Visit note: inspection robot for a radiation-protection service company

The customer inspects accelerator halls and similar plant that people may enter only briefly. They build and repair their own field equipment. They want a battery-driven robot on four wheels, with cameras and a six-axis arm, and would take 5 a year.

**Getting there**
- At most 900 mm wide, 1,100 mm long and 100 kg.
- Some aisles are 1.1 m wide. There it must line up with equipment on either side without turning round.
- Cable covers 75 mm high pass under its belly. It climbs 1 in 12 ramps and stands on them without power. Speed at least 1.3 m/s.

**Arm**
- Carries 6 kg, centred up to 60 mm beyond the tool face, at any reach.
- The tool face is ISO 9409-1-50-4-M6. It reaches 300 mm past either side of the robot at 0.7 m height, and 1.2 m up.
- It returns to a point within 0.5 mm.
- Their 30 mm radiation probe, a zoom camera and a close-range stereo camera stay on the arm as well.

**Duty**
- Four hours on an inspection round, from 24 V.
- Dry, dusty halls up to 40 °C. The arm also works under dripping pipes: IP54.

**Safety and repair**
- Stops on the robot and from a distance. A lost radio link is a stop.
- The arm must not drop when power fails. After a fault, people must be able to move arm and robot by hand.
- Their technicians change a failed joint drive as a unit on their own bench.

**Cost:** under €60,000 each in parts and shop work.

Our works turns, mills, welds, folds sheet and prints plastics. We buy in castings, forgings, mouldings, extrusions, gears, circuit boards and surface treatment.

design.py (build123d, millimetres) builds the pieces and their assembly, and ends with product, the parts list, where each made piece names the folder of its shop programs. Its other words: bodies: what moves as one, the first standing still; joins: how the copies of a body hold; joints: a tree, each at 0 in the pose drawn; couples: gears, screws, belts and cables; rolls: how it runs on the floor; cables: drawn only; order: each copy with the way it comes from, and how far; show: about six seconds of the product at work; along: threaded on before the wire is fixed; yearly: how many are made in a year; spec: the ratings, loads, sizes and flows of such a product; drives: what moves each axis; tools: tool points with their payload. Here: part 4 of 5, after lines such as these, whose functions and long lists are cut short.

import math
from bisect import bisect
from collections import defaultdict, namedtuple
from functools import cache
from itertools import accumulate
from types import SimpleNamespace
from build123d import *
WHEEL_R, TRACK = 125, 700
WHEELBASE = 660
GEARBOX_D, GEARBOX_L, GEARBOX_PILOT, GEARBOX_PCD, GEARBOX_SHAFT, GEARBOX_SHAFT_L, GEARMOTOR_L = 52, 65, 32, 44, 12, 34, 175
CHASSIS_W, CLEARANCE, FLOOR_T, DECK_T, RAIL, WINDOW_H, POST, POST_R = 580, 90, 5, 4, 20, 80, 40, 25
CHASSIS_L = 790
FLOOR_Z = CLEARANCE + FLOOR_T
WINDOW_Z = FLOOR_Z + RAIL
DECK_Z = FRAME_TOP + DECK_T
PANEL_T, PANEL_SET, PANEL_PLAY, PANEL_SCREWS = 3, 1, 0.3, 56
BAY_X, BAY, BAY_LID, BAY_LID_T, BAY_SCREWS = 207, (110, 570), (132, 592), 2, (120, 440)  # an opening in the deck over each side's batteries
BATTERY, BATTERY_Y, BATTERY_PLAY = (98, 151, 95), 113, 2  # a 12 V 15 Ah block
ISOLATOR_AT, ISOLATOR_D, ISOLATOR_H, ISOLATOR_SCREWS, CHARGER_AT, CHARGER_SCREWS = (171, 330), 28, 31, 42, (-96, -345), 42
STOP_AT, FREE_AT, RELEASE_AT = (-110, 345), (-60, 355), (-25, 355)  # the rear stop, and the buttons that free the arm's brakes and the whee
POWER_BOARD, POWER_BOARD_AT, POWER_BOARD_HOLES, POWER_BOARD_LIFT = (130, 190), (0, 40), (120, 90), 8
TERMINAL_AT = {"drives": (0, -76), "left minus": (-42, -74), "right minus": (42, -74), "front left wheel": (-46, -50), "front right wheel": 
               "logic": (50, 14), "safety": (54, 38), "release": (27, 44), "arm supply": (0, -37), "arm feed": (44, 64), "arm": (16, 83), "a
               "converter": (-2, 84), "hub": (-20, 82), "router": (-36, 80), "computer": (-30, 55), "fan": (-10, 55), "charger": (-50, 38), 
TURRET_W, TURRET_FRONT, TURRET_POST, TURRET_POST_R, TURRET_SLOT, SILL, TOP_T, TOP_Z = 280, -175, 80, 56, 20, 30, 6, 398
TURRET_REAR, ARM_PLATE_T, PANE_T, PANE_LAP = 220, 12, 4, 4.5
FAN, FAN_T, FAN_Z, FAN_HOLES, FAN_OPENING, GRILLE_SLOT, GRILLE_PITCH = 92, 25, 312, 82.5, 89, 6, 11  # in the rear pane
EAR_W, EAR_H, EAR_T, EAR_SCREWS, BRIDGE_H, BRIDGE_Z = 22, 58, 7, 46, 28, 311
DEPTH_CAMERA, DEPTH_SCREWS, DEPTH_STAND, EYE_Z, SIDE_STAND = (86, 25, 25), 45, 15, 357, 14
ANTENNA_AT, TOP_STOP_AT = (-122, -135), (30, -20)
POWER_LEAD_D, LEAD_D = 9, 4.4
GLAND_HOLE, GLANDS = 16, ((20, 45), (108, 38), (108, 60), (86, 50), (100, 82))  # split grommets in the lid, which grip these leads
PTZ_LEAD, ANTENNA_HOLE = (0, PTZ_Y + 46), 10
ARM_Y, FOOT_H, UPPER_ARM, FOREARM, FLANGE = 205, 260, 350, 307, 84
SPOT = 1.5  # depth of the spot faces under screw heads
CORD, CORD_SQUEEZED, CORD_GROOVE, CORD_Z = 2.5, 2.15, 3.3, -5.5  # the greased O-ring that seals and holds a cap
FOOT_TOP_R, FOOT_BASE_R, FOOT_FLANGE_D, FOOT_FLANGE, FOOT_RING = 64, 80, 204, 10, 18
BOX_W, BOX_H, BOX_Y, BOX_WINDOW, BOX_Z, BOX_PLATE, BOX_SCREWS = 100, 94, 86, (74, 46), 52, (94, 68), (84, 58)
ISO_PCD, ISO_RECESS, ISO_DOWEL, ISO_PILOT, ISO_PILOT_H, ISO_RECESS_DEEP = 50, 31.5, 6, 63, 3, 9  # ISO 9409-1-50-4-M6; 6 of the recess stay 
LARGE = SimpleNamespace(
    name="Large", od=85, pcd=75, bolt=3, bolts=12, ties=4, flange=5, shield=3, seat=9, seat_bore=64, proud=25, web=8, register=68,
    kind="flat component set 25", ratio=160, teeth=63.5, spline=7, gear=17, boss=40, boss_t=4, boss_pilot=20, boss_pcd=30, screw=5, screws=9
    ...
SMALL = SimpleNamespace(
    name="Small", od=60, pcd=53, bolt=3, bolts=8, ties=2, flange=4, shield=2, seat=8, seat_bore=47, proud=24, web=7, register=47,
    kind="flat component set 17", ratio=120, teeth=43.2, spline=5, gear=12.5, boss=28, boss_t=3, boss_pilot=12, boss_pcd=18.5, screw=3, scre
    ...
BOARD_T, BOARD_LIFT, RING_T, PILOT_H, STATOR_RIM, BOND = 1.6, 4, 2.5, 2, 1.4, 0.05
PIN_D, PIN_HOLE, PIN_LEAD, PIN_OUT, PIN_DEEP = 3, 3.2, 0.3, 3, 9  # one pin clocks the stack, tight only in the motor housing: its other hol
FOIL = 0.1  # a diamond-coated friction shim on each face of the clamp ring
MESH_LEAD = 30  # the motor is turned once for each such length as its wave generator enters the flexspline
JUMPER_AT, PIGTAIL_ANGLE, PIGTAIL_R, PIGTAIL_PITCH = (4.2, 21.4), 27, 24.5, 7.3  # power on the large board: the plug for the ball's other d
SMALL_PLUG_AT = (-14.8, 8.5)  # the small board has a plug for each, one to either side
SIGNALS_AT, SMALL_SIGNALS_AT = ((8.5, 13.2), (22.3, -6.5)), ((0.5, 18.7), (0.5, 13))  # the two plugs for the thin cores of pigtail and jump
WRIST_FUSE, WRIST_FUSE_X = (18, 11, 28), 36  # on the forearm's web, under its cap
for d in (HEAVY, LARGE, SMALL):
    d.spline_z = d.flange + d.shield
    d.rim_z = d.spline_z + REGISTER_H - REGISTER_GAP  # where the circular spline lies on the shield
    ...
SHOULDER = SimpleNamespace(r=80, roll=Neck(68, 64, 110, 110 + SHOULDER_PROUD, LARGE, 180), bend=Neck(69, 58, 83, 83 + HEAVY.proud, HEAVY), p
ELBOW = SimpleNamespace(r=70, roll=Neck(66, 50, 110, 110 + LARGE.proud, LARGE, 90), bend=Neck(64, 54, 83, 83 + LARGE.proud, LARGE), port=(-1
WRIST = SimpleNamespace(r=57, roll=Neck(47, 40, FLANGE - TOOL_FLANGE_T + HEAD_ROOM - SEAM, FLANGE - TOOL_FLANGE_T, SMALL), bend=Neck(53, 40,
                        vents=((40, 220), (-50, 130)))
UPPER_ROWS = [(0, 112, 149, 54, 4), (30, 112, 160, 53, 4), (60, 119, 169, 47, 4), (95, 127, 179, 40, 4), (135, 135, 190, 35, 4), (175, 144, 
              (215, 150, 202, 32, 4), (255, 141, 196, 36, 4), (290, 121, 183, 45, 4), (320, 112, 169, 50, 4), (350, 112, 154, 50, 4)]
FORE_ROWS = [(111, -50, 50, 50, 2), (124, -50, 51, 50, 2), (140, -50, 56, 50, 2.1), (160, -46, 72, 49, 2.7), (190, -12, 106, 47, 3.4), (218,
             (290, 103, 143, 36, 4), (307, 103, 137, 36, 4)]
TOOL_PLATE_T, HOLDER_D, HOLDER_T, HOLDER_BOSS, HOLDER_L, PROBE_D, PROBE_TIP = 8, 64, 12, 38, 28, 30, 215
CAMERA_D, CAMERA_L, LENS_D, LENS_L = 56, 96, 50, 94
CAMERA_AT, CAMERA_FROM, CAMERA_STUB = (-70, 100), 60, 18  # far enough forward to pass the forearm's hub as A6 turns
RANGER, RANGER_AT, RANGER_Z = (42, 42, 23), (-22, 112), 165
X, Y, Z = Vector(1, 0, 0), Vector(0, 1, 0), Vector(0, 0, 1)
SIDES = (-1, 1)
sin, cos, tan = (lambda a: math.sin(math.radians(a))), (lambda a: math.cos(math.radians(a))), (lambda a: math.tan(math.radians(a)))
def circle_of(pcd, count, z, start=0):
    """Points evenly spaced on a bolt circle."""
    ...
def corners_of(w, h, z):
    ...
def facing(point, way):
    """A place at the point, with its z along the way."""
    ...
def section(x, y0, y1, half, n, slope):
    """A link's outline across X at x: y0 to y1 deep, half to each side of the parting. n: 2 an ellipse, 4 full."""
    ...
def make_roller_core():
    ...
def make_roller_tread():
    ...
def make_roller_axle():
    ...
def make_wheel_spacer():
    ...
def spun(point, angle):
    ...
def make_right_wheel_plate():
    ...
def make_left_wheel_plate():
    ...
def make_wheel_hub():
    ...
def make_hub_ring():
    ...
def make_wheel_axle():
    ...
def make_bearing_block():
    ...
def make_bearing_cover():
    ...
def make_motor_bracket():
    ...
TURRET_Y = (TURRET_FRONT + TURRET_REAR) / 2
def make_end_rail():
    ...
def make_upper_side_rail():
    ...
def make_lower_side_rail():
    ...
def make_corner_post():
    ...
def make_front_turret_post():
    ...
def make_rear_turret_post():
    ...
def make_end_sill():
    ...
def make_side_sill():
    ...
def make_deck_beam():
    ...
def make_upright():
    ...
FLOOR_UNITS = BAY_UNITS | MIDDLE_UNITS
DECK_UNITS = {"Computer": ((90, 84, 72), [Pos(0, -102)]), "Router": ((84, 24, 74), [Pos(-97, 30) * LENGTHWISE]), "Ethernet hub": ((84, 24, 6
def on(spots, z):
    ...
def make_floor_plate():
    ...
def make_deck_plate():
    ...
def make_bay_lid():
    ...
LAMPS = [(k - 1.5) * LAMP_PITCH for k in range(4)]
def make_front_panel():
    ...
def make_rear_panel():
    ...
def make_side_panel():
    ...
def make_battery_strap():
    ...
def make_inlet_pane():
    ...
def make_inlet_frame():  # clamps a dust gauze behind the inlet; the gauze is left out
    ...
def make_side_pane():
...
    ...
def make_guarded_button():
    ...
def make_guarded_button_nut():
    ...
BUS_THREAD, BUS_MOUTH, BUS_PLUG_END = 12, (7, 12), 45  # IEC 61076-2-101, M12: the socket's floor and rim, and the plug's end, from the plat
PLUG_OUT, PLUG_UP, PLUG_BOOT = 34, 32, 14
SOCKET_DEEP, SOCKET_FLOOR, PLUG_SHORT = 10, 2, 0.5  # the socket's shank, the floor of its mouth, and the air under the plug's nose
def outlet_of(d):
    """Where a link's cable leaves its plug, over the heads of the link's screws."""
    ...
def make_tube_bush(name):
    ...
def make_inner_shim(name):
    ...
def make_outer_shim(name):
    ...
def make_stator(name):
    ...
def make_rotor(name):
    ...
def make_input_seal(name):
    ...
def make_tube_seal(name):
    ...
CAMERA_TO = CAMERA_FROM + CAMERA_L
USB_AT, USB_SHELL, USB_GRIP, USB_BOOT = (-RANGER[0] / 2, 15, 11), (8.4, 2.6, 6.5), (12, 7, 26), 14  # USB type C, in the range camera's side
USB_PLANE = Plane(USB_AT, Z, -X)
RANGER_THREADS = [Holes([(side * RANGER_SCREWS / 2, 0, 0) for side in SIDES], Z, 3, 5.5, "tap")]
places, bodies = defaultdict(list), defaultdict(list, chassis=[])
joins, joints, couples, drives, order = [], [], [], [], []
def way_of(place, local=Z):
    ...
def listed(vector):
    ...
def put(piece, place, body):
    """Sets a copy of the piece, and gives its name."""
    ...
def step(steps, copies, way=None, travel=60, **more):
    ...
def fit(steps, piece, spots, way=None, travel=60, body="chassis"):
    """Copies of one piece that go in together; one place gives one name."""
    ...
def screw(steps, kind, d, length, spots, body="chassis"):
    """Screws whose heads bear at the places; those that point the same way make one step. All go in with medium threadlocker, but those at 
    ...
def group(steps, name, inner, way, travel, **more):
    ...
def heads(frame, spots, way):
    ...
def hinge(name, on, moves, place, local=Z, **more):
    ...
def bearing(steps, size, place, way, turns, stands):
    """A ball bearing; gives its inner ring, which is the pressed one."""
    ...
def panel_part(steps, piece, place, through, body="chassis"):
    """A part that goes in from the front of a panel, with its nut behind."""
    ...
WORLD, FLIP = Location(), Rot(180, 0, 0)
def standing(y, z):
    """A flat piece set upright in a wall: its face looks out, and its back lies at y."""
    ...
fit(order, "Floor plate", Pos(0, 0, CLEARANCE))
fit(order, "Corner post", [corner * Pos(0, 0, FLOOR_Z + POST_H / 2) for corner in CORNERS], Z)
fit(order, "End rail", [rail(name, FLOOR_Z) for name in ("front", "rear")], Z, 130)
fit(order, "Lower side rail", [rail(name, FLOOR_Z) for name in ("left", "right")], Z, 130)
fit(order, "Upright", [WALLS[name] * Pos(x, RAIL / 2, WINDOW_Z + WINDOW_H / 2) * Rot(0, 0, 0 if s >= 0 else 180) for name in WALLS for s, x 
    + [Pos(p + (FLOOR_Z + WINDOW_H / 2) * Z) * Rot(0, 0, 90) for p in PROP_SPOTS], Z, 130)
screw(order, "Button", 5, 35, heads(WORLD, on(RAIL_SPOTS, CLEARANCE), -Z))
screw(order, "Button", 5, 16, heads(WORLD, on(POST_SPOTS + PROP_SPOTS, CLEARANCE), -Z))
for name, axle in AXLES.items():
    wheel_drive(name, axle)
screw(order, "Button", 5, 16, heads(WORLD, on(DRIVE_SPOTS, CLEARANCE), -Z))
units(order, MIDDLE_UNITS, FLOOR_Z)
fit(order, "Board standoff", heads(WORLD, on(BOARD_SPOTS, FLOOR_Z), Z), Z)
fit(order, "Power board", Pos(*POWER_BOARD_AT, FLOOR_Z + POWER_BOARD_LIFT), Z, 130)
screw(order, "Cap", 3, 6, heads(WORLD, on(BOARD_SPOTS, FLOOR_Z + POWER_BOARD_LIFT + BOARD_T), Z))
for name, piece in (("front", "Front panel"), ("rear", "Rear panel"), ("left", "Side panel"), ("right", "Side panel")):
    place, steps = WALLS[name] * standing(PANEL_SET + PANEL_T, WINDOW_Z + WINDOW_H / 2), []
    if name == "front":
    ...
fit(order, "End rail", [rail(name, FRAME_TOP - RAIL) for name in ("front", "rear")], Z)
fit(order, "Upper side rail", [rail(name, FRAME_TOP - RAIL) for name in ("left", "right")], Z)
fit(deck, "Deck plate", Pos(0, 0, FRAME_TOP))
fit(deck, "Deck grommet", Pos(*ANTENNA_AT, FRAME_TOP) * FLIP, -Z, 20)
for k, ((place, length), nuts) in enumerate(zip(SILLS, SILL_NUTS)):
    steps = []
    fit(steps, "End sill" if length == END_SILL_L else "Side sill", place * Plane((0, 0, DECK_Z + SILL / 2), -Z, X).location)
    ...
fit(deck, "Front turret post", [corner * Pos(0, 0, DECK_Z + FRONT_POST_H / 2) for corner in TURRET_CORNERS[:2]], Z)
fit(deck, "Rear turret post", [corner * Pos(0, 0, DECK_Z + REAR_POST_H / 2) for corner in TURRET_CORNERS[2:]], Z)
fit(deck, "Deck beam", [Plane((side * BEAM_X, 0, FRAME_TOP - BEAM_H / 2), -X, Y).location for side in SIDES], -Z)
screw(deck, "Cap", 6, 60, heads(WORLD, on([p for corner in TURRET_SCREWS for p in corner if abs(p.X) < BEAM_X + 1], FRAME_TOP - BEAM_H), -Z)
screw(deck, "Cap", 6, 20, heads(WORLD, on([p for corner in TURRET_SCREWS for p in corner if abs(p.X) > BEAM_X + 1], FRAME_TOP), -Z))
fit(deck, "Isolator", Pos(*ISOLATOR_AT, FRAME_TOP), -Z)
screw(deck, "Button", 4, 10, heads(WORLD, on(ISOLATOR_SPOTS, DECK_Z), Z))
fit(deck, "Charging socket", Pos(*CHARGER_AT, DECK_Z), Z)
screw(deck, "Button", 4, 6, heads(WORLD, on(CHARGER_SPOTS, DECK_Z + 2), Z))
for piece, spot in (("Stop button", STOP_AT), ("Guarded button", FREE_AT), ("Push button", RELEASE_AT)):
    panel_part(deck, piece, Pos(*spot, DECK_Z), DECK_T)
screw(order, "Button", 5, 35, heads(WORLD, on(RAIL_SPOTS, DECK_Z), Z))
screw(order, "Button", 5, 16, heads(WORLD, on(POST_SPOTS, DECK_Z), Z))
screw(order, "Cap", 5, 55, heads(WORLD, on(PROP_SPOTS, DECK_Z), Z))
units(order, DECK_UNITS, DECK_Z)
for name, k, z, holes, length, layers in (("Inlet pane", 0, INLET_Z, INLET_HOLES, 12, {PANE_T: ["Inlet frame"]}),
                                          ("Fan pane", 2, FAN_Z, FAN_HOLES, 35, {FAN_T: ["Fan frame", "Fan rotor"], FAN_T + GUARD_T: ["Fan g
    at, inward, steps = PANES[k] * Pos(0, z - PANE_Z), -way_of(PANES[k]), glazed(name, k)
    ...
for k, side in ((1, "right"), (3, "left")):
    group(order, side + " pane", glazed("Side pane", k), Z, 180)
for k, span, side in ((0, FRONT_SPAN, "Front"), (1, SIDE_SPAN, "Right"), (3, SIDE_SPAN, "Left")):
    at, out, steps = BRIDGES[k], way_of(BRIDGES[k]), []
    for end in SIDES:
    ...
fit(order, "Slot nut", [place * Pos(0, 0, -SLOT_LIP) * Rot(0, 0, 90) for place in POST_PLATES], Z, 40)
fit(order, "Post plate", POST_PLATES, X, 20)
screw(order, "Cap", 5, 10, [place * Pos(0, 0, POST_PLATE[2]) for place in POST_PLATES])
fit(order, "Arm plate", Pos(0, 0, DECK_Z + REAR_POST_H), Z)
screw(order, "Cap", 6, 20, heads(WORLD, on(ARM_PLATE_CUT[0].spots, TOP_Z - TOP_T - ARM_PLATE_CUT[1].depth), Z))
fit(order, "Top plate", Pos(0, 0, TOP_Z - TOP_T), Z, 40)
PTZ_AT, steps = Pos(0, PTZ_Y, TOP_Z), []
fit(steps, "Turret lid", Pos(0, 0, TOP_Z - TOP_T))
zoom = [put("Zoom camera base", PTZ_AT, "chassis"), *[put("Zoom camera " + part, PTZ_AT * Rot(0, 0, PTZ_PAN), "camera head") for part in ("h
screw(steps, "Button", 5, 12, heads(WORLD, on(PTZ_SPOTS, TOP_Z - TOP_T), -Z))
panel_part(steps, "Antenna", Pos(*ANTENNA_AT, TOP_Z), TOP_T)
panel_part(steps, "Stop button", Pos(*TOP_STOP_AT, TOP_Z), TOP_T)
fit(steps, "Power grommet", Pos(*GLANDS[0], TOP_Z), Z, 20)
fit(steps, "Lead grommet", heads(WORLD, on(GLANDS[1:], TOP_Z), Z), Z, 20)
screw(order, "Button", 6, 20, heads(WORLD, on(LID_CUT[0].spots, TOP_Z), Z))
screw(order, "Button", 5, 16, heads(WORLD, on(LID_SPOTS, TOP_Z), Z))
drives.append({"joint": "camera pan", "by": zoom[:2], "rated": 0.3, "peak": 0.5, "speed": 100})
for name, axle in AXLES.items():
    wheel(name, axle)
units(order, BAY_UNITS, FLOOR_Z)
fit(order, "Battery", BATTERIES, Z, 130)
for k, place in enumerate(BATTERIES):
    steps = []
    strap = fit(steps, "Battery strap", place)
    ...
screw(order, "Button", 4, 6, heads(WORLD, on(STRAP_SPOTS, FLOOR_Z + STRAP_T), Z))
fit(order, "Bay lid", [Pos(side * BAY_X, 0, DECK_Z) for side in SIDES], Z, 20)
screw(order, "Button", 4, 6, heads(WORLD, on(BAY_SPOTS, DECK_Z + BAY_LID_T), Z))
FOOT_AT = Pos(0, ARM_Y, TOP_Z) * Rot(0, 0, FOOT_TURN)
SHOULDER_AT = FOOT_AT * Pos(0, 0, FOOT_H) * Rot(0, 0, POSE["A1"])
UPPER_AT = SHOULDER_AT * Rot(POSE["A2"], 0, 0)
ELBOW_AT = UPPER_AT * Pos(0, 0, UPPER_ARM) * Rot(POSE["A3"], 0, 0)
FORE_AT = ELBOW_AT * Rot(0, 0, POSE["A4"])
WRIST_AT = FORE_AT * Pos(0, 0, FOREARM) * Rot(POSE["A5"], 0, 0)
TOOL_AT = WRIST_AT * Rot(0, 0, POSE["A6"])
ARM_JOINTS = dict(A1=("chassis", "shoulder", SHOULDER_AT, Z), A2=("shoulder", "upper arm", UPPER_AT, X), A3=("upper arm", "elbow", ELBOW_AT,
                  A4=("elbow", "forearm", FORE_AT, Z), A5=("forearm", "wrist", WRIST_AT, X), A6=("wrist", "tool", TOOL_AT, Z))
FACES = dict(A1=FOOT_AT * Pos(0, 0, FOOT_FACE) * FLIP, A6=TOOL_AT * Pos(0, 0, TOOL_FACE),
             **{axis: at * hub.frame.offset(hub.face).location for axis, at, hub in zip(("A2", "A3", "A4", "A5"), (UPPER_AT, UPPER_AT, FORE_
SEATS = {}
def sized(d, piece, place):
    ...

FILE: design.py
def cartridge(steps, axis, d, at, housing):
    """One axis' motor, gear, bearings, brake, encoders and board, built aside and bolted into a neck."""
    parent, child, joint_at, local = ARM_JOINTS[axis]
    link, rotor, out = parent if housing == child else child, axis + " rotor", way_of(at)
    turned, (main, motor, spindle, end, board, ring, stem) = FACES[axis] * Pos(0, 0, -d.face_z), ([] for _ in range(7))
    seat = SEATS[axis] = SimpleNamespace(at=at, turned=turned, d=d, housing=housing, link=link, keyed=turned * Rot(0, 0, 90 * (axis == "A1")))  # A1's plug looks to the connector plate

    def part(steps, piece, place, way, body, travel=70):
        return fit(steps, *sized(d, piece, place), way, travel, body)

    # The output, and on it the flexspline and then the circular spline, which are meshed in plain view while the flexspline is round
    flange = part(main, "output flange", turned, None, link)
    cover = part(ring, "seal ring", at, None, housing)
    seal = part(ring, "output seal", at, out, housing)
    group(main, axis + " seal", ring, -out, 30)
    part(main, "inner shim", turned, -out, link, 30)
    step(main, [put(*sized(d, "output bearing inner ring", turned), link), put(*sized(d, "output bearing outer ring", at), housing)], -out, 30)
    part(main, "outer shim", at, -out, housing, 30)
    part(main, "bearing housing", at, -out, housing)
    part(main, "friction shim", turned * Pos(0, 0, d.clamp - FOIL), -out, link, 40)
    clamp = part(stem, "clamp ring", turned, None, link)
    tube = part(stem, "cable tube", turned, out, link, 130)
    group(main, axis + " tube", stem, -out, 30)
    part(main, "friction shim", turned, -out, link, 130)
    cup = part(main, "flexspline", turned, -out, link, 130)
    screw(main, "Cap", d.screw, d.lengths["gear"], heads(turned, boss_spots(d, d.boss_z - d.boss_t), -Z), link)
    part(main, "circular spline", at, -out, housing, 130)

    # The motor. Both ends of its shaft lie open until wave generator, rear bearing and brake are pressed on, so each press is borne by the other end.
    can = part(motor, "motor housing", at, None, housing)
    stator = part(motor, "stator", at, out, housing)
    shaft = part(spindle, "motor shaft", at, None, rotor)
    magnets = part(spindle, "rotor", at, out, rotor)
    front = bearing(spindle, d.front, at * Pos(0, 0, d.front_z), out, rotor, housing)
    group(motor, rotor, spindle, out, 100)
    shield = part(end, "motor shield", at, None, housing)
    inlet = part(end, "input seal", at, out, housing)
    group(motor, axis + " shield", end, out, 70)
    generator = part(motor, "wave generator", at, out, rotor)
    rear = bearing(motor, d.rear, at * Pos(0, 0, d.back_z), -out, rotor, housing)
    brake = [put(d.name + " brake body", at, housing), put(d.name + " brake disc", at, rotor)]
    step(motor, brake, -out, 40)
    nose = part(motor, "tube seal", at, out, rotor)
    fast = part(motor, "motor encoder ring", at, -out, rotor)
    if d is not SMALL:
        joins.append([fit(motor, "Thermal pad", at * Pos(0, 0, d.brake_z), -out, 20, housing), brake[0], "glue"])  # by its tacky side
    fit(motor, "Board spacer", heads(at, circle_of(d.brake_pcd, 3, d.board_z), Z), -out, 20, housing)
    card = fit(board, "Small drive board" if d is SMALL else "Large drive board", at * Pos(0, 0, d.board_z) * FLIP, body=housing)
    bush = part(board, "tube bush", at, -out, housing)
    group(motor, axis + " board", board, -out, 60)
    screw(motor, "Cap", 2.5, d.lengths["brake"], heads(at, circle_of(d.brake_pcd, 3, d.board_z - BOARD_T), -Z), housing)

    # The wave generator goes in last. The shut brake makes it turn with the whole motor, which is threaded over the tube and turned as it is eased home.
    # One more turn, with even drag, shows that the teeth mesh on centre; only then come pin and ties.
    # Three lip seals shut the grease in; the stack's flat joints have a liquid gasket, which isn't drawn
    group(main, axis + " motor", motor, -out, 130, lead=MESH_LEAD, at=listed(at.position))
    dowel = fit(main, f"Dowel {PIN_D}x{d.lengths['dowel']}", at * Pos(pin_spot(d, -PIN_OUT)), -out, 40, housing)
    screw(main, "Cap", d.bolt, d.lengths["tie"], heads(at, bolt_spots(d, d.seal_z, True), Z), housing)
    slow = part(main, "output encoder ring", turned, -out, link)
    socket = part(main, "blind plug" if axis == "A6" else "joint socket", seat.keyed, out, link, 30)
    pin = fit(main, f"Dowel {d.dowel}x{d.lengths['link_dowel']}", turned * Pos(link_dowel(d, d.face_z - 4)), out, 20, link)
    group(steps, axis + " cartridge", main, out, 140)
    screw(steps, "Cap", d.bolt, d.lengths["bolt"], heads(at, bolt_spots(d, d.seal_z, False), Z), housing)

    joins.extend([[a, b, "glue"] for a, b in ((stator, can), (magnets, shaft), (fast, shaft), (slow, tube))])  # the last with a weak bond: it comes off to free the board, and the new board is taught its zero
    joins.extend([[a, b, "press"] for a, b in ((generator, shaft), (brake[1], shaft), (front, shaft), (rear, shaft), (nose, shaft), (inlet, shield), (seal, cover), (bush, card), (tube, clamp),
                                               (socket, flange), (pin, flange), (dowel, can))])
    hinge(rotor, housing, rotor, at)
    sense = round(out.dot(way_of(joint_at, local))) * (1 if link == child else -1)
    couples.append({"follows": rotor, "drive": axis, "ratio": -d.ratio * sense, "between": [generator, cup], "unit": True})
    drives.append({"joint": axis, "by": [stator, magnets], "rated": d.rated, "peak": d.peak, "speed": 90, "brake": True})


def module(name, ball, at, roll, bend):
    """A ball with its two cartridges. The jumper goes in on the first, and is plugged onto the second in front of its neck."""
    steps, body = [], name.lower()
    fit(steps, name + " housing", at, body=body)
    for axis, (neck, seat) in zip((bend, roll), seats_of(ball)):
        cartridge(steps, axis, neck.drive, at * seat, body)
    screw(steps, "Sunk", 3, 5, [at * facing(holes.spots[0], -holes.way) for holes in vent_holes(ball)], body)
    screw(steps, "Button", 8, 8, [at * facing(holes.spots[0], -holes.way) for holes in port_holes(ball)[1:]], body)
    return steps


def link_screws(steps, axis, web=None):
    """A link's screws, and then its cable's plug, go in through the opening under the cap."""
    seat, d = SEATS[axis], SEATS[axis].d
    screw(steps, "Cap", d.screw, d.lengths["link"] - d.web + (web or d.web), heads(FACES[axis], link_spots(d, web or d.web), Z), seat.link)
    if axis != "A6":
        fit(steps, *sized(d, "joint plug", seat.keyed), way_of(seat.keyed), 40, seat.link)


def close_cap(piece, at, hub, link, body):
    place, steps = at * hub.flat.location, []
    fit(steps, piece, place, body=body)
    ring = fit(steps, f"O-ring {hub.cap.ring}x{CORD}", place * Pos(0, 0, CORD_Z), -way_of(place), 20, body)
    group(order, ring + " cap", steps, way_of(place), 20)
    joins.append([ring, link, "press"])  # the ring is squeezed by a seventh, and its friction holds the cap


PLATE_AT = FOOT_AT * standing(-BOX_Y, BOX_Z)
PLUG_AT, BUS_PLUG_AT = (PLATE_AT * Pos(*spot, BOX_PLATE_T) for spot in (POWER_SOCKET, SOCKETS[1]))
base, steps = module("Shoulder", SHOULDER, SHOULDER_AT * FLIP, "A1", "A2"), []
foot = fit(base, "Arm foot", FOOT_AT, -Z, 40)
link_screws(base, "A1")
screw(base, "Sunk", 3, 5, heads(FOOT_AT, FOOT_VENT_HOLES[0].spots, -FOOT_VENT_HOLES[0].way))
fit(steps, "Connector plate", PLATE_AT)
for piece, spot in (*(("Bus socket", spot) for spot in SOCKETS), ("Pilot lamp", PILOT_LAMP), ("Power socket", POWER_SOCKET)):
    panel_part(steps, piece, PLATE_AT * Pos(*spot, BOX_PLATE_T), BOX_PLATE_T)
group(base, "connector plate", steps, way_of(PLATE_AT), 40)
screw(base, "Button", 3, 8, heads(PLATE_AT, corners_of(*BOX_SCREWS, BOX_PLATE_T), Z))  # on a liquid gasket, which isn't drawn
joins.append([fit(order, "Dowel 6x24", Pos(FOOT_DOWEL + (TOP_Z - TOP_T - ARM_PLATE_T + 1) * Z), Z, 30), "Arm plate-1", "press"])
group(order, "arm base", base, Z, 40)
for spot in FOOT_SPOTS:  # each comes in from the side, under the shoulder
    order.append({"put": [put("Cap screw M8x25", Pos(spot + (TOP_Z + FOOT_FLANGE) * Z), "chassis")], "path": [[0, 0, 100], listed(spot - Vector(0, ARM_Y))]})
fit(order, "Power plug", PLUG_AT, way_of(PLUG_AT), 20)
fit(order, "Bus plug", BUS_PLUG_AT, way_of(BUS_PLUG_AT), 20)

upper = fit(order, "Upper arm", UPPER_AT, way_of(FACES["A2"]), 40, "upper arm")
link_screws(order, "A2")
group(order, "elbow", module("Elbow", ELBOW, ELBOW_AT, "A4", "A3"), -way_of(FACES["A3"]), 40)
link_screws(order, "A3")
fore = fit(order, "Forearm", FORE_AT, way_of(FACES["A4"]), 40, "forearm")
link_screws(order, "A4")
joins.append([fit(order, "Wrist fuse", FORE_AT * Pos(WRIST_FUSE_X, 0, FORE_HUBS[0].back + SPOT), way_of(FORE_AT * FORE_HUBS[0].flat.location), 70, "forearm"), fore, "glue"])
group(order, "wrist", module("Wrist", WRIST, WRIST_AT, "A6", "A5"), -way_of(FACES["A5"]), 40)
link_screws(order, "A5")
for hub in UPPER_HUBS:
    close_cap("Upper arm cap", UPPER_AT, hub, upper, "upper arm")
for piece, hub in zip(("Forearm cap", "Wrist cap"), FORE_HUBS):
    close_cap(piece, FORE_AT, hub, fore, "forearm")

# Flange and wrist package
ahead, steps = way_of(TOOL_AT), []
CAMERA_PLACE, RANGER_PLACE = TOOL_AT * Pos(*CAMERA_AT), TOOL_AT * Pos(*RANGER_AT, RANGER_Z)
flange = fit(order, "Tool flange", TOOL_AT, ahead, 30, "tool")
link_screws(order, "A6", TOOL_WEB)
joins.append([fit(order, "Dowel 6x16", TOOL_AT * Pos(0, ISO_PCD / 2, FLANGE - 9), ahead, 30, "tool"), flange, "press"])
fit(steps, "Tool bracket", TOOL_AT, body="tool")
step(steps, [put(part, CAMERA_PLACE, "tool") for part in ("Wrist camera", "Wrist camera lens")], way_of(TOOL_AT, Y))
screw(steps, "Button", 4, 16, heads(TOOL_AT, [(CAMERA_AT[0], CAMERA_FLAT - SHELF_T, z) for z in CAMERA_SCREWS], -Y), "tool")
step(steps, [put(part, RANGER_PLACE, "tool") for part in ("Range camera", "Range camera glass")], ahead, 120)
screw(steps, "Cap", 3, 10, heads(RANGER_PLACE, on(RANGER_THREADS[0].spots, -6), -Z), "tool")
joins.append([fit(steps, "Range camera plug", RANGER_PLACE, -way_of(TOOL_AT, X), 15, "tool"), "Range camera-1", "press"])
group(order, "tool bracket", steps, ahead, 30)
fit(order, "Probe holder", TOOL_AT, ahead, 40, "tool")
screw(order, "Button", 6, 30, heads(TOOL_AT, PROBE_HOLDER[1][0].spots, Z), "tool")
fit(order, "Probe", TOOL_AT, ahead, 40, "tool")
screw(order, "Set", 4, 5, heads(TOOL_AT, [(0, -PROBE_D / 2 - 5, SET_SCREW_Z)], -Y), "tool")


# ---------------------------------------------------------------- cables
# Rails
#   Battery, 24 V, 80 A: two strings of two 12 V blocks, each with its own 40 A fuse, through the isolator to the first contactor's input stud.
#   Drives, 24 V, 80 A: from the first contactor to the power board, where each wheel driver has a 15 A fuse.
#   Arm, 24 V, 40 A: from the drives' rail through the second contactor, which also parts it from what rolling wheels feed back, and a 40 A fuse on the power board.
#     All six axes at rated torque and full speed take (100 + 3 x 47 + 2 x 12) x 1.57 / 0.7 = 595 W: 29 A with losses. Each board holds its draw to its share in AXIS_AMPS,
#     so the sum never passes 40 A, and peak torque comes at less than full speed. The shoulder's jumper carries 33 A at most, on six contacts a pole: 5.5 A each.
#     The brake chopper hangs on the arm's two studs, beyond contactor and fuse. It holds the rail to 28 V against the 150 W of a lowered load; each board has a clamp too.
#   Wrist, 24 V, 7.5 A: from the arm's rail through the wrist fuse, which stands at A4's plug, where the cores get thinner.
#   Logic, 24 V, 15 A: from the first contactor's input stud through the 15 A way of the right fuse holder; it feeds the converter, the safety controller and its receiver.
#   Three lines of 24 V run through the arm with CAN, each behind a 2 A fuse on the power board:
#     KEPT, from the logic rail, or from the release battery while the guarded button is held, feeds each board's controller, encoders and gate driver, also during a stop.
#       A diode in each of the two feeds keeps the release battery from emptying into flat blocks and the computer.
#     RUN, the safety controller's enable, feeds the six brake coils, and each board reads it. When it drops the brakes close, whatever the boards do.
#     FREE, from the release battery through the guarded button, feeds the coils and turns on a second switch under each, which needs no controller.
#   Charge, 29 V, 10 A: from the socket through a fuse and blocking diodes on the power board to the 15 A way of the left fuse holder, which is bridged to the
#     isolator's battery side. The socket's poles are dead without a charger, and the robot charges switched off.
#   Release, 24 V, 5 A: from the release battery through the power board to the two release buttons. The charging socket fills it too, through a diode and a 0.7 A limiter.
#     At each start the power board loads it with 76 W for a second; it must hold 24 V.
#   Auxiliary, 12 V, 10 A: from the converter; computer, router, hub, fan and lamps, each on a plug of the power board. 5 V comes from USB, and PoE from the hub.
#   The strings give 540 Wh at this rate. On a round the electronics take some 55 W of their rated 100, the ten brakes, held open by a pulsed fifth of their power, 13 W,
#     and the motors 40 W on average: four hours, with a fifth left. Hard work shortens that.
# Drivers and inputs
#   Wheel motors with their encoders and brakes: one wheel driver each (10 A, 25 A peak), on a hybrid lead; power, CAN, enable and brake release from the power board.
#   A1 to A6: a drive board behind each motor switches its three phases and its brake, and reads the motor's code disc and the output's ring magnet.
#     It keeps the rotor's angle through every stop. After the isolator was off, it finds the angle from the iron's saturation with short current pulses, the brake still shut.
#   The thick grey lead brings the arm's rail to the foot, and the thin one CAN and the three lines. Each board's pigtail runs through the cable tube to a socket in the output
#     flange; a link's cable is plugged onto it under the cap or in the foot, and a jumper joins the two boards of a ball. All cores have PTFE insulation: 4 mm2 for power,
#     0.5 mm2 beyond the wrist fuse, and 0.25 mm2 for CAN and the lines. CAN ends in 120 ohms on the power board and on A6's board, whose solder bridge is closed.
#   Safety controller: it reads both contacts of the stop buttons on turret and rear deck, both channels of the stop receiver, both contactors' mirror contacts, the charger's
#     voltage, the release battery's test, and the computer's permit, which is a train of pulses: 0.1 s without one is a stop. On a stop it tells all ten drives over CAN, and they brake for 0.5 s;
#     then the enable and both contactors drop, and all ten brakes close. The computer stays on and is told.
#   Stop receiver: the stop and the reset of the operator's pendant reach it through router and hub, not through the computer. Whoever works by the robot carries a pendant too,
#     so nobody steps into the arm's sweep to stop or reset. A lost link is a stop; when it is back, the operator resets from afar and drives on. A reset needs both stop
#     buttons out, no charger, no welded contact and a release battery that passed its test: the rails are charged through a resistor, then the contactors close.
#   Release buttons: both work on the release battery. While the flat one is held, the wheel brakes are open, and the robot can be pushed. While the guarded one is held,
#     the battery wakes the arm's boards over KEPT, and a second later opens the brakes over FREE, with no drive power and with a dead board too; a second person bears the arm, and live boards short their motors, so that it sinks slowly.
#   Inertial unit, depth, front, side and range cameras and the probe: USB to the computer. Zoom and wrist cameras: Ethernet to the hub.
cables = []
BLACK, RED, BLUE, WHITE, GREY = "black rubber", "#c0281e plastic", "#1c4fb0 plastic", "#e4e4e6 plastic", "#8d8d88 plastic"


def cable(d, finish, points):
    cables.append({"d": d, "finish": finish, "through": [[body, listed(spot), listed(way)] for body, spot, way in points]})


def fixed(body, frame, *spots):
    return [(body, (frame * Pos(spot)).position) for spot in spots]


def rounded(points, radius):
    """Straight runs from point to point, joined by bends of the radius."""
    ways = [(b - a).normalized() for (_, a), (_, b) in zip(points, points[1:])]
    run = [(*points[0], ways[0])]
    for (body, corner), before, after in zip(points[1:], ways, ways[1:]):
        half = before.get_angle(after) / 2
        reach, crown = radius * tan(half), (after - before) * (radius * (1 / cos(half) - 1) / max(2 * sin(half), 1e-9))
        bend = [(corner - before * reach, before), (corner + crown, (before + after).normalized()), (corner + after * reach, after)]
        run += [(body, spot, way) for spot, way in (bend if half > 5 else bend[1:2]) if (spot - run[-1][1]).length > 1 and (spot - points[-1][1]).length > 1]
    return run + [(*points[-1], ways[-1])]


def draped(points, first=None, last=None):
    """A smooth run through the points."""
    ways = [(b - a).normalized() for (_, a), (_, b) in zip(points, points[1:])]
    return [(*point, way.normalized()) for point, way in zip(points, [first or ways[0], *(a + b for a, b in zip(ways, ways[1:])), last or ways[-1]])]


def laid(d, *spots, frame=WORLD, body="chassis"):
    return rounded(fixed(body, frame, *spots), 3.5 * d)


def rising(terminal, z):
    """From a terminal of the power board straight up."""
    x, y = (a + b for a, b in zip(POWER_BOARD_AT, TERMINAL_AT[terminal]))
    return (x, y, FLOOR_Z + POWER_BOARD_LIFT + BOARD_T), (x, y, z)


def top_of(unit, x, y, z):
    """Down onto a unit's top from the height z."""
    table, floor = (FLOOR_UNITS, FLOOR_Z) if unit in FLOOR_UNITS else (DECK_UNITS, DECK_Z)
    return (x, y, z), (x, y, floor + table[unit][0][2])


# In the chassis
INNER_POLE, OUTER_POLE = (BAY_X + x for x, _, _ in POLES)
POLE_Y, POLE_Z, ISOLATOR_X = BATTERY_Y - POLES[0][1], FLOOR_Z + BATTERY[2] + POLE_H / 2, ISOLATOR_AT[0] - ISOLATOR_W / 2
for side, name in zip(SIDES, ("left", "right")):
    string, near, level = Rot(0, 0, 90 - 90 * side), POLE_Y - POLE / 2, 199 - 7 * side  # the left string is the right one turned round
    cable(6, BLACK, laid(6, (OUTER_POLE, -near, POLE_Z), (OUTER_POLE, near, POLE_Z), frame=string))
    cable(6, RED, laid(6, (INNER_POLE, -near, POLE_Z), (INNER_POLE, -8, POLE_Z), *top_of("Battery fuse", 190, -5, 160), frame=string))
    cable(6, RED, laid(6, *top_of("Battery fuse", side * 224, side * 6, 148)[::-1], (side * 142, side * 6, 148), (side * 128, 200, level), (side * 128, 314, level), (ISOLATOR_X, 314, level)))
    cable(6, BLACK, laid(6, *rising(name + " minus", 160), (side * 104, -34, 160), (side * 132, side * POLE_Y, POLE_Z), (side * (INNER_POLE - POLE / 2), side * POLE_Y, POLE_Z)))
    for end, which, lane in ((-1, "front", -70), (1, "rear", 44)):
        cable(6, BLACK, laid(6, *rising(f"{which} {name} wheel", 134), (side * 66, lane, 134), (side * 66, end * 218, 134), (side * 150, end * 222, 148), *top_of("Wheel driver", side * 195, end * 238, 148)))
        cable(6, BLACK, laid(6, *top_of("Wheel driver", side * 178, end * 266, 174)[::-1], (side * 45, end * WHEELBASE / 2, 174), (side * 45, end * WHEELBASE / 2, WHEEL_R + GEARBOX_D / 2)))
cable(8, RED, laid(8, (ISOLATOR_X, 344, 195), (106, 344, 195), *top_of("Contactor", 106, -88, 195)))
cable(8, RED, laid(8, *rising("drives", 144), (0, -112, 144), (96, -112, 144)))
cable(8, RED, laid(8, *rising("arm supply", 163), (106, 34, 163), (106, 78, 140)))
cable(8, RED, laid(8, *rising("arm feed", 146), (96, 104, 146)))
cable(6, RED, laid(6, (136, -74, 146), (136, -7, 146), *top_of("Battery fuse", 178, -7, 146)))
for side, terminal in zip(SIDES, ("charge", "logic")):
    cable(4, RED, laid(4, *rising(terminal, 146), (side * 150, side * 7, 139), *top_of("Battery fuse", side * 178, side * 7, 139)))
cable(5, BLACK, laid(5, *rising("safety", 175), *top_of("Safety controller", 24, 180, 175)))
cable(4, BLACK, laid(4, (45, 174, 118), (91, 174, 118), (91, -30, 118), (100, -56, 112), (100, -74, 112)))
cable(4, BLACK, laid(4, (45, 200, 118), (132, 200, 118), (132, 130, 118)))
cable(4, BLACK, laid(4, *top_of("Safety controller", -34, 200, 186)[::-1], (-34, 296, 186), (STOP_AT[0], 296, 186), (STOP_AT[0], STOP_AT[1] - 11, 186)))
for (x, y), terminal, lane, level in ((FREE_AT, "arm release", 2, 192), (RELEASE_AT, "release", 8, 200)):
    cable(3, BLACK, laid(3, *rising(terminal, level), (lane, 108, level), (lane, 300, level), (x, y - 30, level), (x, y - 11, level)))
cable(5, BLACK, laid(5, *top_of("Stop receiver", 20, 250, 175)[::-1], *top_of("Safety controller", 20, 200, 175)))
for terminal, finish, lane in (("arm", RED, 146), ("arm minus", BLACK, 154)):
    x, y, z = rising(terminal, 0)[0]
    cable(4, finish, laid(4, (x, y, z + 6), (x, lane, z + 6), (-91.5, lane, z + 6)))  # to the brake chopper
cable(4, BLACK, laid(4, *rising("charger", 190), (-50, -290, 190), (*CHARGER_AT, 190), (*CHARGER_AT, DECK_Z - 12)))
cable(4, BLACK, laid(4, *rising("release battery", 140), *top_of("Release battery", -21, -150, 140)))
cable(6, BLACK, laid(6, *rising("converter", 168), (-2, -80, 168), *top_of("Converter", -112, -80, 168)))
LAMP_Y, LAMP_Z = PANEL_SET + LAMP_L - CHASSIS_L / 2, WINDOW_Z + WINDOW_H / 2 + 5
cable(3, BLACK, laid(3, *rising("lamps", 150), (-16, -100, 150), (-16, -200, LAMP_Z), (-16, -338, LAMP_Z), (LAMPS[1], -350, LAMP_Z), (LAMPS[1], LAMP_Y, LAMP_Z)))
for a, b in zip(LAMPS, LAMPS[1:]):
    cable(3, BLACK, laid(3, (a + 7, LAMP_Y, LAMP_Z), (a + 7, LAMP_Y + 13, LAMP_Z), (b - 7, LAMP_Y + 13, LAMP_Z), (b - 7, LAMP_Y, LAMP_Z)))

# In the turret
COMPUTER_BACK, UNIT_SIDE = -60, 85  # the faces that carry the plugs
cable(5, BLACK, laid(5, *rising("computer", 250), (TERMINAL_AT["computer"][0], COMPUTER_BACK, 250)))
cable(3, BLACK, laid(3, *rising("router", 243), (-60, 56, 243), (-UNIT_SIDE, 56, 243)))
cable(4, BLACK, laid(4, *rising("hub", 240), (40, 60, 240), (UNIT_SIDE, 60, 240)))
cable(2.5, BLACK, laid(2.5, *rising("fan", 370), (-30, 190, 370), (-30, 190, FAN_Z + FAN / 2)))
cable(3, BLACK, laid(3, *top_of("Inertial unit", -118, 100, 160)[::-1], (-58, 100, 160), (-58, 100, 234), (-16, -20, 234), (-16, COMPUTER_BACK, 234)))
cable(5, BLUE, laid(5, (31, COMPUTER_BACK, 272), (31, 6, 272), (UNIT_SIDE, 6, 272)))
cable(5, BLUE, laid(5, (-UNIT_SIDE, 30, 270), (-50, 30, 270), (0, 30, 258), (50, 30, 270), (UNIT_SIDE, 30, 270)))
cable(5, BLUE, laid(5, *top_of("Stop receiver", 38, 262, 166)[::-1], (58, 200, 166), (58, 131, 166), (58, 131, 256), (58, 44, 256), (UNIT_SIDE, 44, 256)))
cable(4, BLACK, laid(4, (*TOP_STOP_AT, TOP_Z - STOP_L), (*TOP_STOP_AT, 305), (-11, 130, 305), (-11, 130, 180), *top_of("Safety controller", -11, 180, 180)))
cable(5, BLUE, laid(5, *top_of("Ethernet hub", 97, 4, 362)[::-1], (*PTZ_LEAD, 362), (*PTZ_LEAD, TOP_Z)))
cable(3, BLACK, laid(3, (*ANTENNA_AT, TOP_Z - TOP_T - 6), (*ANTENNA_AT, 158), (-60, -46, 158), (-60, -46, 255), (-60, 4, 255), (-UNIT_SIDE, 4, 255)))

# The turret's cameras
SIDE_X, GAP_Z = TURRET_W / 2 + SIDE_STAND + 4.5, 383
cable(2.5, BLACK, laid(2.5, (8, TURRET_FRONT - 12, EYE_Z + EYE[1] / 2), (8, TURRET_FRONT - 12, GAP_Z), *top_of("Computer", 12, -125, GAP_Z)))
cable(3, BLACK, laid(3, (24, TURRET_FRONT - 26, BRIDGE_Z + DEPTH_CAMERA[1] / 2), (24, TURRET_FRONT - 26, GAP_Z), *top_of("Computer", 24, -125, GAP_Z)))
cable(3, BLACK, laid(3, (-SIDE_X, TURRET_Y, BRIDGE_Z + 14), (-SIDE_X, TURRET_Y, BRIDGE_Z + 26), (-70, TURRET_Y, BRIDGE_Z + 26), *top_of("Computer", -38, -68, BRIDGE_Z + 26)))
cable(4, BLACK, draped(fixed("chassis", WORLD, (SIDE_X, TURRET_Y - 14, BRIDGE_Z), (SIDE_X, -50, 306), (155, -120, 298), (132, -167, 292), (88, -192, 290), (30, -201, 292), (-30, -202, 293), (-72, -198, 303), (-92, -194, 328),
                             (-84, -193, 358), (-60, -186, 377), (-45, -160, 381), (-34, -115, 368), *top_of("Computer", -26, -88, 325)), -Y, -Z))

# The arm's supply, and the harness inside it
GREY_LOOP = [(41, 47, 435), (72, 54, 449), (102, 64, 469), (123, 74, 502), (121, 82, 543), (91, 88, 563), (60, 92, 548)]
cable(POWER_LEAD_D, GREY, laid(POWER_LEAD_D, *rising("arm", 280), (*GLANDS[0], 335), (*GLANDS[0], TOP_Z - 20))
      + draped(fixed("chassis", WORLD, (*GLANDS[0], TOP_Z + 3), *GREY_LOOP) + fixed("chassis", PLUG_AT, (0, PLUG_UP + PLUG_BOOT + 20, PLUG_OUT), (0, PLUG_UP, PLUG_OUT)), Z, -Z))
cable(12, BLACK, laid(12, (0, PLUG_UP, PLUG_OUT), (0, PLUG_UP + PLUG_BOOT, PLUG_OUT), frame=PLUG_AT))
cable(4, BLACK, laid(4, *rising("arm minus", 150), rising("arm", 180)[1]))  # the thick lead's minus core
cable(LEAD_D, GREY, rounded(fixed("chassis", WORLD, *rising("arm bus", 320), (*GLANDS[4], 320), (*GLANDS[4], BUS_PLUG_AT.position.Z)) + fixed("chassis", BUS_PLUG_AT, (0, 0, BUS_PLUG_END)), 3.5 * LEAD_D))
BACK = BOX_PLATE_T - 14
for (x, y), (dx, dy, deep) in zip((*SOCKETS, PILOT_LAMP), ((5, 5, 11), (4, -7, 16), (7, -1, 10))):  # these cores join the foot's cable behind the power socket
    end = (POWER_SOCKET[0] + dx, POWER_SOCKET[1] + dy)
    cable(2.5, BLACK, rounded(fixed("chassis", PLATE_AT, (x, y, BACK + 2 * ((x, y) in SOCKETS)), (x, y, BACK - deep), (*end, BACK - deep), (*end, BACK)), 7.5))


CORE_WIRE, CORD_WIRE, THIN_CORD = 3.4, 2.6, 2  # a power core between the large boards; a sleeve of their five thin cores, or of the wrist's power and CAN; one of the wrist's three lines
LANE_R, SMALL_LANE_R = 2.1, 1.3  # where they lie in the cable tubes


def pigtail(axis, d, finish, lane, pad):
    """From the joint's socket down the cable tube, whose length takes the twist, and round to the board."""
    seat = SEATS[axis]
    end = seat.d.tube_z + 2
    socket, low = fixed(seat.link, seat.at, (*lane, seat.d.face_z + PILOT_H - SOCKET_DEEP)), end - 3 * d
    cable(d, finish, rounded(socket + fixed(seat.housing, seat.at, (*lane, end), (*lane, low), (*pad, low)) + on_board(axis, pad), 3 * d))


def on_board(axis, spot):
    seat = SEATS[axis]
    return fixed(seat.housing, seat.at, (*spot, seat.d.board_z - BOARD_T))


def on_plug(axis, *beyond):
    """Out of a joint's plug, and straight on by each distance."""
    seat = SEATS[axis]
    x, y, z = outlet_of(seat.d)
    return fixed(seat.link, seat.keyed, *[(x + far, y, z) for far in (0, *beyond)])


def across(run):
    """A way square to the run at each of its points, which doesn't twist."""
    return list(accumulate(run, lambda side, point: (side - point[2] * side.dot(point[2])).normalized(), initial=X))[1:]


def strand_of(run, k, radius):
    """One of three strands that lie round a run."""
    return [(body, spot + (side * cos(120 * k) + way.cross(side) * sin(120 * k)) * radius, way) for (body, spot, way), side in zip(run, across(run))]

for axis in ("A1", "A2", "A3", "A4"):
    for finish, turn, pad in zip((RED, BLACK), (10, -110), PIGTAIL_PADS):
        pigtail(axis, CORE_WIRE, finish, spun((LANE_R, 0), PIGTAIL_ANGLE + turn), pad)
        collar = [(*pad, SEATS[axis].d.board_z - BOARD_T - high) for high in (0, 3)]  # of silicone, which keeps the twist off the solder
        cable(CORE_WIRE + 2, WHITE, laid(CORE_WIRE + 2, *collar, frame=SEATS[axis].at, body=SEATS[axis].housing))
    pigtail(axis, CORD_WIRE, BLUE, spun((LANE_R, 0), PIGTAIL_ANGLE + 130), SIGNALS_AT[0])
x, y = SMALL_PLUG_AT
pigtail("A5", CORD_WIRE, BLACK, (-SMALL_LANE_R, 0), (x, -y))
pigtail("A5", THIN_CORD, BLUE, (SMALL_LANE_R, 0), SMALL_SIGNALS_AT[1])
for roll, bend, ball, power, thin in (("A1", "A2", SHOULDER_AT * FLIP, [(-4.2, -21.4, 24), (-4.2, -50, 20), (-48, -48, 4), (-52, -21.4, 4.2)], [(-22.3, 6.5, 35), (-44, 30, 35), (-44, 6.5, 22.3)]),
                                      ("A4", "A3", ELBOW_AT, [(-21.4, 4.2, -24), (-42, -21.4, -24), (-42, -21.4, 4.2)], [(6.5, 22.3, 24), (-16, 40, 16), (-16, 6.5, 22.3)])):
    run = rounded(on_board(roll, JUMPER_AT) + fixed(SEATS[roll].housing, ball, *power) + on_board(bend, JUMPER_AT), 12.5)
    for k, finish in enumerate((RED, BLACK)):  # each pole's six cores of 0.75 mm2 are drawn as one
        cable(CORE_WIRE, finish, strand_of(run, k, 2))
    cable(CORD_WIRE, BLUE, rounded(on_board(roll, SIGNALS_AT[1]) + fixed(SEATS[roll].housing, ball, *thin) + on_board(bend, SIGNALS_AT[1]), 3 * CORD_WIRE))
cable(CORD_WIRE, BLACK, rounded(on_board("A6", (x, -y)) + fixed("wrist", WRIST_AT, (x, -y, -34), (4, -y, -34), (4, -y, x)) + on_board("A5", (x, y)), 3.5 * CORD_WIRE))
x, y = SMALL_SIGNALS_AT[0]
cable(THIN_CORD, BLUE, rounded(on_board("A6", (x, y)) + fixed("wrist", WRIST_AT, (x, y, -21), (18, -y, -21), (18, -y, x)) + on_board("A5", (x, y)), 3.5 * THIN_CORD))
FUSE_IN, FUSE_OUT = (WRIST_FUSE_X + side * WRIST_FUSE[0] / 2 - outlet_of(LARGE)[0] for side in SIDES)  # the other six cores pass beside the holder
for d, points in ((LARGE.harness, fixed("chassis", PLATE_AT, (*POWER_SOCKET, BACK), (*POWER_SOCKET, -48)) + on_plug("A1", 25)[::-1]),
                  (LARGE.harness, on_plug("A2", 22) + fixed("upper arm", UPPER_AT, (141, 0, 66), (160, 0, 135), (175, 0, 215), (150, 0, 282)) + on_plug("A3", 22)[::-1]),
                  (LARGE.harness, on_plug("A4", FUSE_IN)),
                  (SMALL.harness, on_plug("A4", FUSE_OUT, FUSE_OUT + 8)[1:] + fixed("forearm", FORE_AT, (100, 0, 214), (128, 0, 262)) + on_plug("A5", 16)[::-1])):
    cable(d, BLACK, rounded(points, 3 * d))
for seat in SEATS.values():
    d = seat.d
    for ends in zip(lead_spots(d, d.floor_z + 1), lead_spots(d, d.board_z)):
        cable(d.lead, RED, laid(d.lead, *ends, frame=seat.at, body=seat.housing))
    cable(1.5, BLUE, laid(1.5, brake_spot(d, d.brake_z), brake_spot(d, d.board_z), frame=seat.at, body=seat.housing))

# Three leads run outside the arm to the wrist package, tied into a bundle. Their loops at shoulder, elbow and wrist give the slack for the axes' travel.
BUNDLE_R = 2.6
BUNDLE = draped(
    fixed("upper arm", UPPER_AT, (163, -46, 2), (167, -32, 36), (179, -18, 82), (195, -12, 129), (207, -4, 184), (202, 2, 255), (179, -4, 319), (162, -37, 341), (149, -78, 328), (133, -74, 288), (124, -49, 259))
    + fixed("elbow", ELBOW_AT, (99, -97, -3), (70, -71, 12), (50, -55, 49), (52, -42, 97))
    + fixed("forearm", FORE_AT, (86, -51, 143), (127, -44, 182), (149, -34, 227), (156, -36, 280), (136, -49, 297), (110, -67, 274), (77, -69, 207), (46, -68, 182), (1, -53, 189))
    + fixed("tool", TOOL_AT, (-42, -98, 50)))
ACROSS = across(BUNDLE)


def outer_lead(k, finish, source, gland, loop, tail, last):
    """From its source through a grommet, in a free loop to the shoulder, along the bundle, and on to its device."""
    strand = strand_of(BUNDLE, k, BUNDLE_R)
    free = fixed("chassis", WORLD, (*gland, TOP_Z + 2), (gland[0] + 9, gland[1] - 5, TOP_Z + 22), *loop[:3]) + fixed("shoulder", WORLD, *loop[3:])
    start = draped(free + [strand[0][:2]], Z)[:-1]
    end = draped([strand[-1][:2]] + fixed("tool", TOOL_AT, *tail), last=way_of(TOOL_AT, last))[1:]
    cable(LEAD_D, finish, laid(LEAD_D, *source[::-1], (*gland, source[0][2]), (*gland, TOP_Z - 16)) + start + strand + end)


outer_lead(0, BLUE, top_of("Computer", 38, -68, 340), GLANDS[2], [(172, 18, 431), (237, -44, 460), (294, -91, 501), (301, -85, 555), (270, -36, 598), (222, 30, 629), (184, 93, 658)],
           [(-80, -34, 100), (-114, 26, 136), (-115, 84, 166), (-106, 116, 175), Vector(*RANGER_AT, RANGER_Z) + USB_PLANE.offset(USB_GRIP[2] + USB_BOOT).origin], X)
outer_lead(1, WHITE, top_of("Ethernet hub", 97, 40, 330), GLANDS[3], [(173, 3, 427), (232, -58, 447), (281, -85, 503), (289, -59, 570), (259, -8, 609), (210, 64, 642), (169, 112, 659)],
           [(-62, -48, 122), (-84, -8, 142), (-74, 45, 151), (CAMERA_AT[0], CAMERA_FLAT, CAMERA_TO - 5)], Y)
outer_lead(2, GREY, top_of("Computer", 36, -86, 350), GLANDS[1], [(185, -21, 421), (251, -72, 425), (299, -105, 473), (298, -99, 529), (255, -44, 579), (209, 26, 614), (174, 88, 643)],
           [(-44, -62, 112), (-28, -56, 138), (-4, -38, 144), (0, -PROBE_D / 2, 144)], Y)
cable(11, BLACK, [(body, spot, way) for body, spot, way in BUNDLE[11:14]])  # chafe sleeve at the elbow


def link_tie(body, frame, rows, z):
    """A strap drawn tight round a link and the bundle, with its head toward the front."""
    a, b = next(pair for pair in zip(rows, rows[1:]) if pair[1][0] > z)
    _, inner, outer, half, full = (u + (v - u) * (z - a[0]) / (b[0] - a[0]) for u, v in zip(a, b))
    outline = Plane((0, 0, 0), Z, Y) * section(z, inner - 3, outer + 2, half + 2.5, full, 0)
    skin, run = [outline @ (k / 120) for k in range(120)], [(frame.inverse() * Pos(spot)).position for link, spot, _ in BUNDLE if link == body]
    p, q = next(pair for pair in zip(run, run[1:]) if pair[1].Z > z)
    centre, outs = p + (q - p) * ((z - p.Z) / (q.Z - p.Z)), [Vector(cos(20 * k), sin(20 * k)) for k in range(19)]
    strap = [(body, (frame * Pos(max([*skin, centre + out * (BUNDLE_R + LEAD_D / 2 + 1.4)], key=out.dot))).position, way_of(frame, Z.cross(out))) for out in outs]
    cable(2, BLACK, strap)
    _, spot, way = strap[13]
    cable(6, BLACK, [(body, spot + way_of(frame, outs[13]) * 1.5 + way * side * 3.5, way) for side in SIDES])


link_tie("upper arm", UPPER_AT, UPPER_ROWS, 62)
link_tie("upper arm", UPPER_AT, UPPER_ROWS, 292)
link_tie("forearm", FORE_AT, FORE_ROWS, 262)
cable(2, BLACK, [("tool", (CAMERA_PLACE * Pos(*spun((LENS_D / 2 + 1, 0), a), CAMERA_TO + 5)).position, way_of(CAMERA_PLACE, spun((0, 1), a))) for a in range(0, 361, 45)])  # round the lens' collar
for k in (4, 6, 8, 15, 17, 21, 23):
    (body, spot, way), side = BUNDLE[k], ACROSS[k]
    spokes = [side * cos(60 * j) + way.cross(side) * sin(60 * j) for j in range(7)]
    cable(1.6, BLACK, [(body, spot + spoke * (BUNDLE_R + LEAD_D / 2 + 0.8), way.cross(spoke)) for spoke in spokes])


if __name__ == "__main__":
    assembly = Compound(children=[
        places["Floor plate"][0] * make_floor_plate(),  # Floor plate-1
        *[place * make_corner_post() for place in places["Corner post"]],  # Corner post
        *[place * make_end_rail() for place in places["End rail"]],  # End rail
        *[place * make_lower_side_rail() for place in places["Lower side rail"]],  # Lower side rail
        *[place * make_upright() for place in places["Upright"]],  # Upright
        *[place * make_bearing_block() for place in places["Bearing block"]],  # Bearing block
        *[place * make_wheel_axle() for place in places["Wheel axle"]],  # Wheel axle
        *[place * make_inner_ring("6004") for place in places["Bearing 6004 inner ring"]],  # Bearing 6004 inner ring
        *[place * make_outer_ring("6004") for place in places["Bearing 6004 outer ring"]],  # Bearing 6004 outer ring
        *[place * make_bearing_cover() for place in places["Bearing cover"]],  # Bearing cover
        *[place * make_hub_ring() for place in places["Hub ring"]],  # Hub ring
        *[place * make_key(32) for place in places["Key 6x6x32"]],  # Key 6x6x32
        *[place * make_key(20) for place in places["Key 6x6x20"]],  # Key 6x6x20
        *[place * make_coupling() for place in places["Coupling"]],  # Coupling
        *[place * make_motor_bracket() for place in places["Motor bracket"]],  # Motor bracket
        *[place * make_gearmotor_case() for place in places["Gearmotor case"]],  # Gearmotor case
        *[place * make_gearmotor_shaft() for place in places["Gearmotor shaft"]],  # Gearmotor shaft
        *[place * make_unit("Contactor") for place in places["Contactor"]],  # Contactor
        places["Safety controller"][0] * make_unit("Safety controller"),  # Safety controller-1
        places["Converter"][0] * make_unit("Converter"),  # Converter-1
        places["Inertial unit"][0] * make_unit("Inertial unit"),  # Inertial unit-1
        places["Brake chopper"][0] * make_unit("Brake chopper"),  # Brake chopper-1
        places["Stop receiver"][0] * make_unit("Stop receiver"),  # Stop receiver-1
        places["Release battery"][0] * make_unit("Release battery"),  # Release battery-1
        *[place * make_board_standoff() for place in places["Board standoff"]],  # Board standoff
        places["Power board"][0] * make_power_board(),  # Power board-1
        places["Front panel"][0] * make_front_panel(),  # Front panel-1
        *[place * make_front_lamp() for place in places["Front lamp"]],  # Front lamp
        *[place * make_lamp_nut() for place in places["Lamp nut"]],  # Lamp nut
        places["Rear panel"][0] * make_rear_panel(),  # Rear panel-1
        *[place * make_side_panel() for place in places["Side panel"]],  # Side panel
        *[place * make_upper_side_rail() for place in places["Upper side rail"]],  # Upper side rail
        places["Deck plate"][0] * make_deck_plate(),  # Deck plate-1
        places["Deck grommet"][0] * make_deck_grommet(),  # Deck grommet-1
        *[place * make_end_sill() for place in places["End sill"]],  # End sill
        *[place * make_slot_nut() for place in places["Slot nut"]],  # Slot nut
        *[place * make_side_sill() for place in places["Side sill"]],  # Side sill
        *[place * make_front_turret_post() for place in places["Front turret post"]],  # Front turret post
        *[place * make_rear_turret_post() for place in places["Rear turret post"]],  # Rear turret post
        *[place * make_deck_beam() for place in places["Deck beam"]],  # Deck beam
        places["Isolator"][0] * make_isolator(),  # Isolator-1
        places["Charging socket"][0] * make_charging_socket(),  # Charging socket-1
        *[place * make_stop_button() for place in places["Stop button"]],  # Stop button
        *[place * make_stop_button_nut() for place in places["Stop button nut"]],  # Stop button nut
        places["Guarded button"][0] * make_guarded_button(),  # Guarded button-1
        places["Guarded button nut"][0] * make_guarded_button_nut(),  # Guarded button nut-1
        places["Push button"][0] * make_push_button(),  # Push button-1
        places["Push button nut"][0] * make_push_button_nut(),  # Push button nut-1
        places["Computer"][0] * make_unit("Computer"),  # Computer-1
        places["Router"][0] * make_unit("Router"),  # Router-1
        places["Ethernet hub"][0] * make_unit("Ethernet hub"),  # Ethernet hub-1
        places["Inlet pane"][0] * make_inlet_pane(),  # Inlet pane-1
        places["Inlet frame"][0] * make_inlet_frame(),  # Inlet frame-1
        *[place * make_pane_nut() for place in places["Pane nut"]],  # Pane nut
        places["Fan pane"][0] * make_fan_pane(),  # Fan pane-1
        places["Fan frame"][0] * make_fan_frame(),  # Fan frame-1
        places["Fan rotor"][0] * make_fan_rotor(),  # Fan rotor-1
        places["Fan guard"][0] * make_fan_guard(),  # Fan guard-1
        *[place * make_side_pane() for place in places["Side pane"]],  # Side pane
        *[place * make_gasket("Post gasket") for place in places["Post gasket"]],  # Post gasket
        *[place * make_gasket("End sill gasket") for place in places["End sill gasket"]],  # End sill gasket
        *[place * make_gasket("Side sill gasket") for place in places["Side sill gasket"]],  # Side sill gasket
        places["Front bridge"][0] * make_front_bridge(),  # Front bridge-1
        places["Depth camera"][0] * make_depth_camera(),  # Depth camera-1
        places["Depth camera glass"][0] * make_depth_camera_glass(),  # Depth camera glass-1
        places["Front camera"][0] * make_front_camera(),  # Front camera-1
        places["Side bridge"][0] * make_side_bridge(),  # Side bridge-1
        places["Left bridge"][0] * make_left_bridge(),  # Left bridge-1
        *[place * make_post_plate() for place in places["Post plate"]],  # Post plate
        places["Right camera"][0] * make_right_camera(),  # Right camera-1
        places["Left camera"][0] * make_left_camera(),  # Left camera-1
        places["Arm plate"][0] * make_arm_plate(),  # Arm plate-1
        places["Top plate"][0] * make_top_plate(),  # Top plate-1
        places["Turret lid"][0] * make_turret_lid(),  # Turret lid-1
        places["Zoom camera base"][0] * make_zoom_camera_base(),  # Zoom camera base-1
        places["Zoom camera head"][0] * make_zoom_camera_head(),  # Zoom camera head-1
        places["Zoom camera lens"][0] * make_zoom_camera_lens(),  # Zoom camera lens-1
        places["Antenna"][0] * make_antenna(),  # Antenna-1
        places["Antenna nut"][0] * make_antenna_nut(),  # Antenna nut-1
        places["Power grommet"][0] * make_power_grommet(),  # Power grommet-1
        *[place * make_lead_grommet() for place in places["Lead grommet"]],  # Lead grommet
        *[place * make_left_wheel_plate() for place in places["Left wheel plate"]],  # Left wheel plate
        *[place * make_wheel_hub() for place in places["Wheel hub"]],  # Wheel hub
        *[place * make_wheel_spacer() for place in places["Wheel spacer"]],  # Wheel spacer
        *[place * make_roller_core() for place in places["Roller core"]],  # Roller core
        *[place * make_roller_tread() for place in places["Roller tread"]],  # Roller tread
        *[place * make_roller_bush() for place in places["Roller bush"]],  # Roller bush
        *[place * make_roller_axle() for place in places["Roller axle"]],  # Roller axle
        *[place * make_end_washer() for place in places["End washer"]],  # End washer
        *[place * make_right_wheel_plate() for place in places["Right wheel plate"]],  # Right wheel plate
        *[place * make_unit("Wheel driver") for place in places["Wheel driver"]],  # Wheel driver
        *[place * make_unit("Battery fuse") for place in places["Battery fuse"]],  # Battery fuse
        *[place * make_battery() for place in places["Battery"]],  # Battery
        *[place * make_battery_strap() for place in places["Battery strap"]],  # Battery strap
        *[place * make_battery_pad() for place in places["Battery pad"]],  # Battery pad
        *[place * make_battery_side_pad() for place in places["Battery side pad"]],  # Battery side pad
        *[place * make_bay_lid() for place in places["Bay lid"]],  # Bay lid
        places["Shoulder housing"][0] * make_shoulder_housing(),  # Shoulder housing-1
        *[place * make_large_motor_housing() for place in places["Large motor housing"]],  # Large motor housing
        *[place * make_stator("Large") for place in places["Large stator"]],  # Large stator
        *[place * make_input_seal("Large") for place in places["Large input seal"]],  # Large input seal
        *[place * make_tube_seal("Large") for place in places["Large tube seal"]],  # Large tube seal
        *[place * make_tube_bush("Large") for place in places["Large tube bush"]],  # Large tube bush
        *[place * make_inner_shim("Large") for place in places["Large inner shim"]],  # Large inner shim
        *[place * make_outer_shim("Large") for place in places["Large outer shim"]],  # Large outer shim
        *[place * make_large_motor_shaft() for place in places["Large motor shaft"]],  # Large motor shaft
        *[place * make_rotor("Large") for place in places["Large rotor"]],  # Large rotor
        *[place * make_inner_ring("6804") for place in places["Bearing 6804 inner ring"]],  # Bearing 6804 inner ring
        *[place * make_outer_ring("6804") for place in places["Bearing 6804 outer ring"]],  # Bearing 6804 outer ring
        *[place * make_inner_ring("6803") for place in places["Bearing 6803 inner ring"]],  # Bearing 6803 inner ring
        *[place * make_outer_ring("6803") for place in places["Bearing 6803 outer ring"]],  # Bearing 6803 outer ring
        *[place * make_large_motor_shield() for place in places["Large motor shield"]],  # Large motor shield
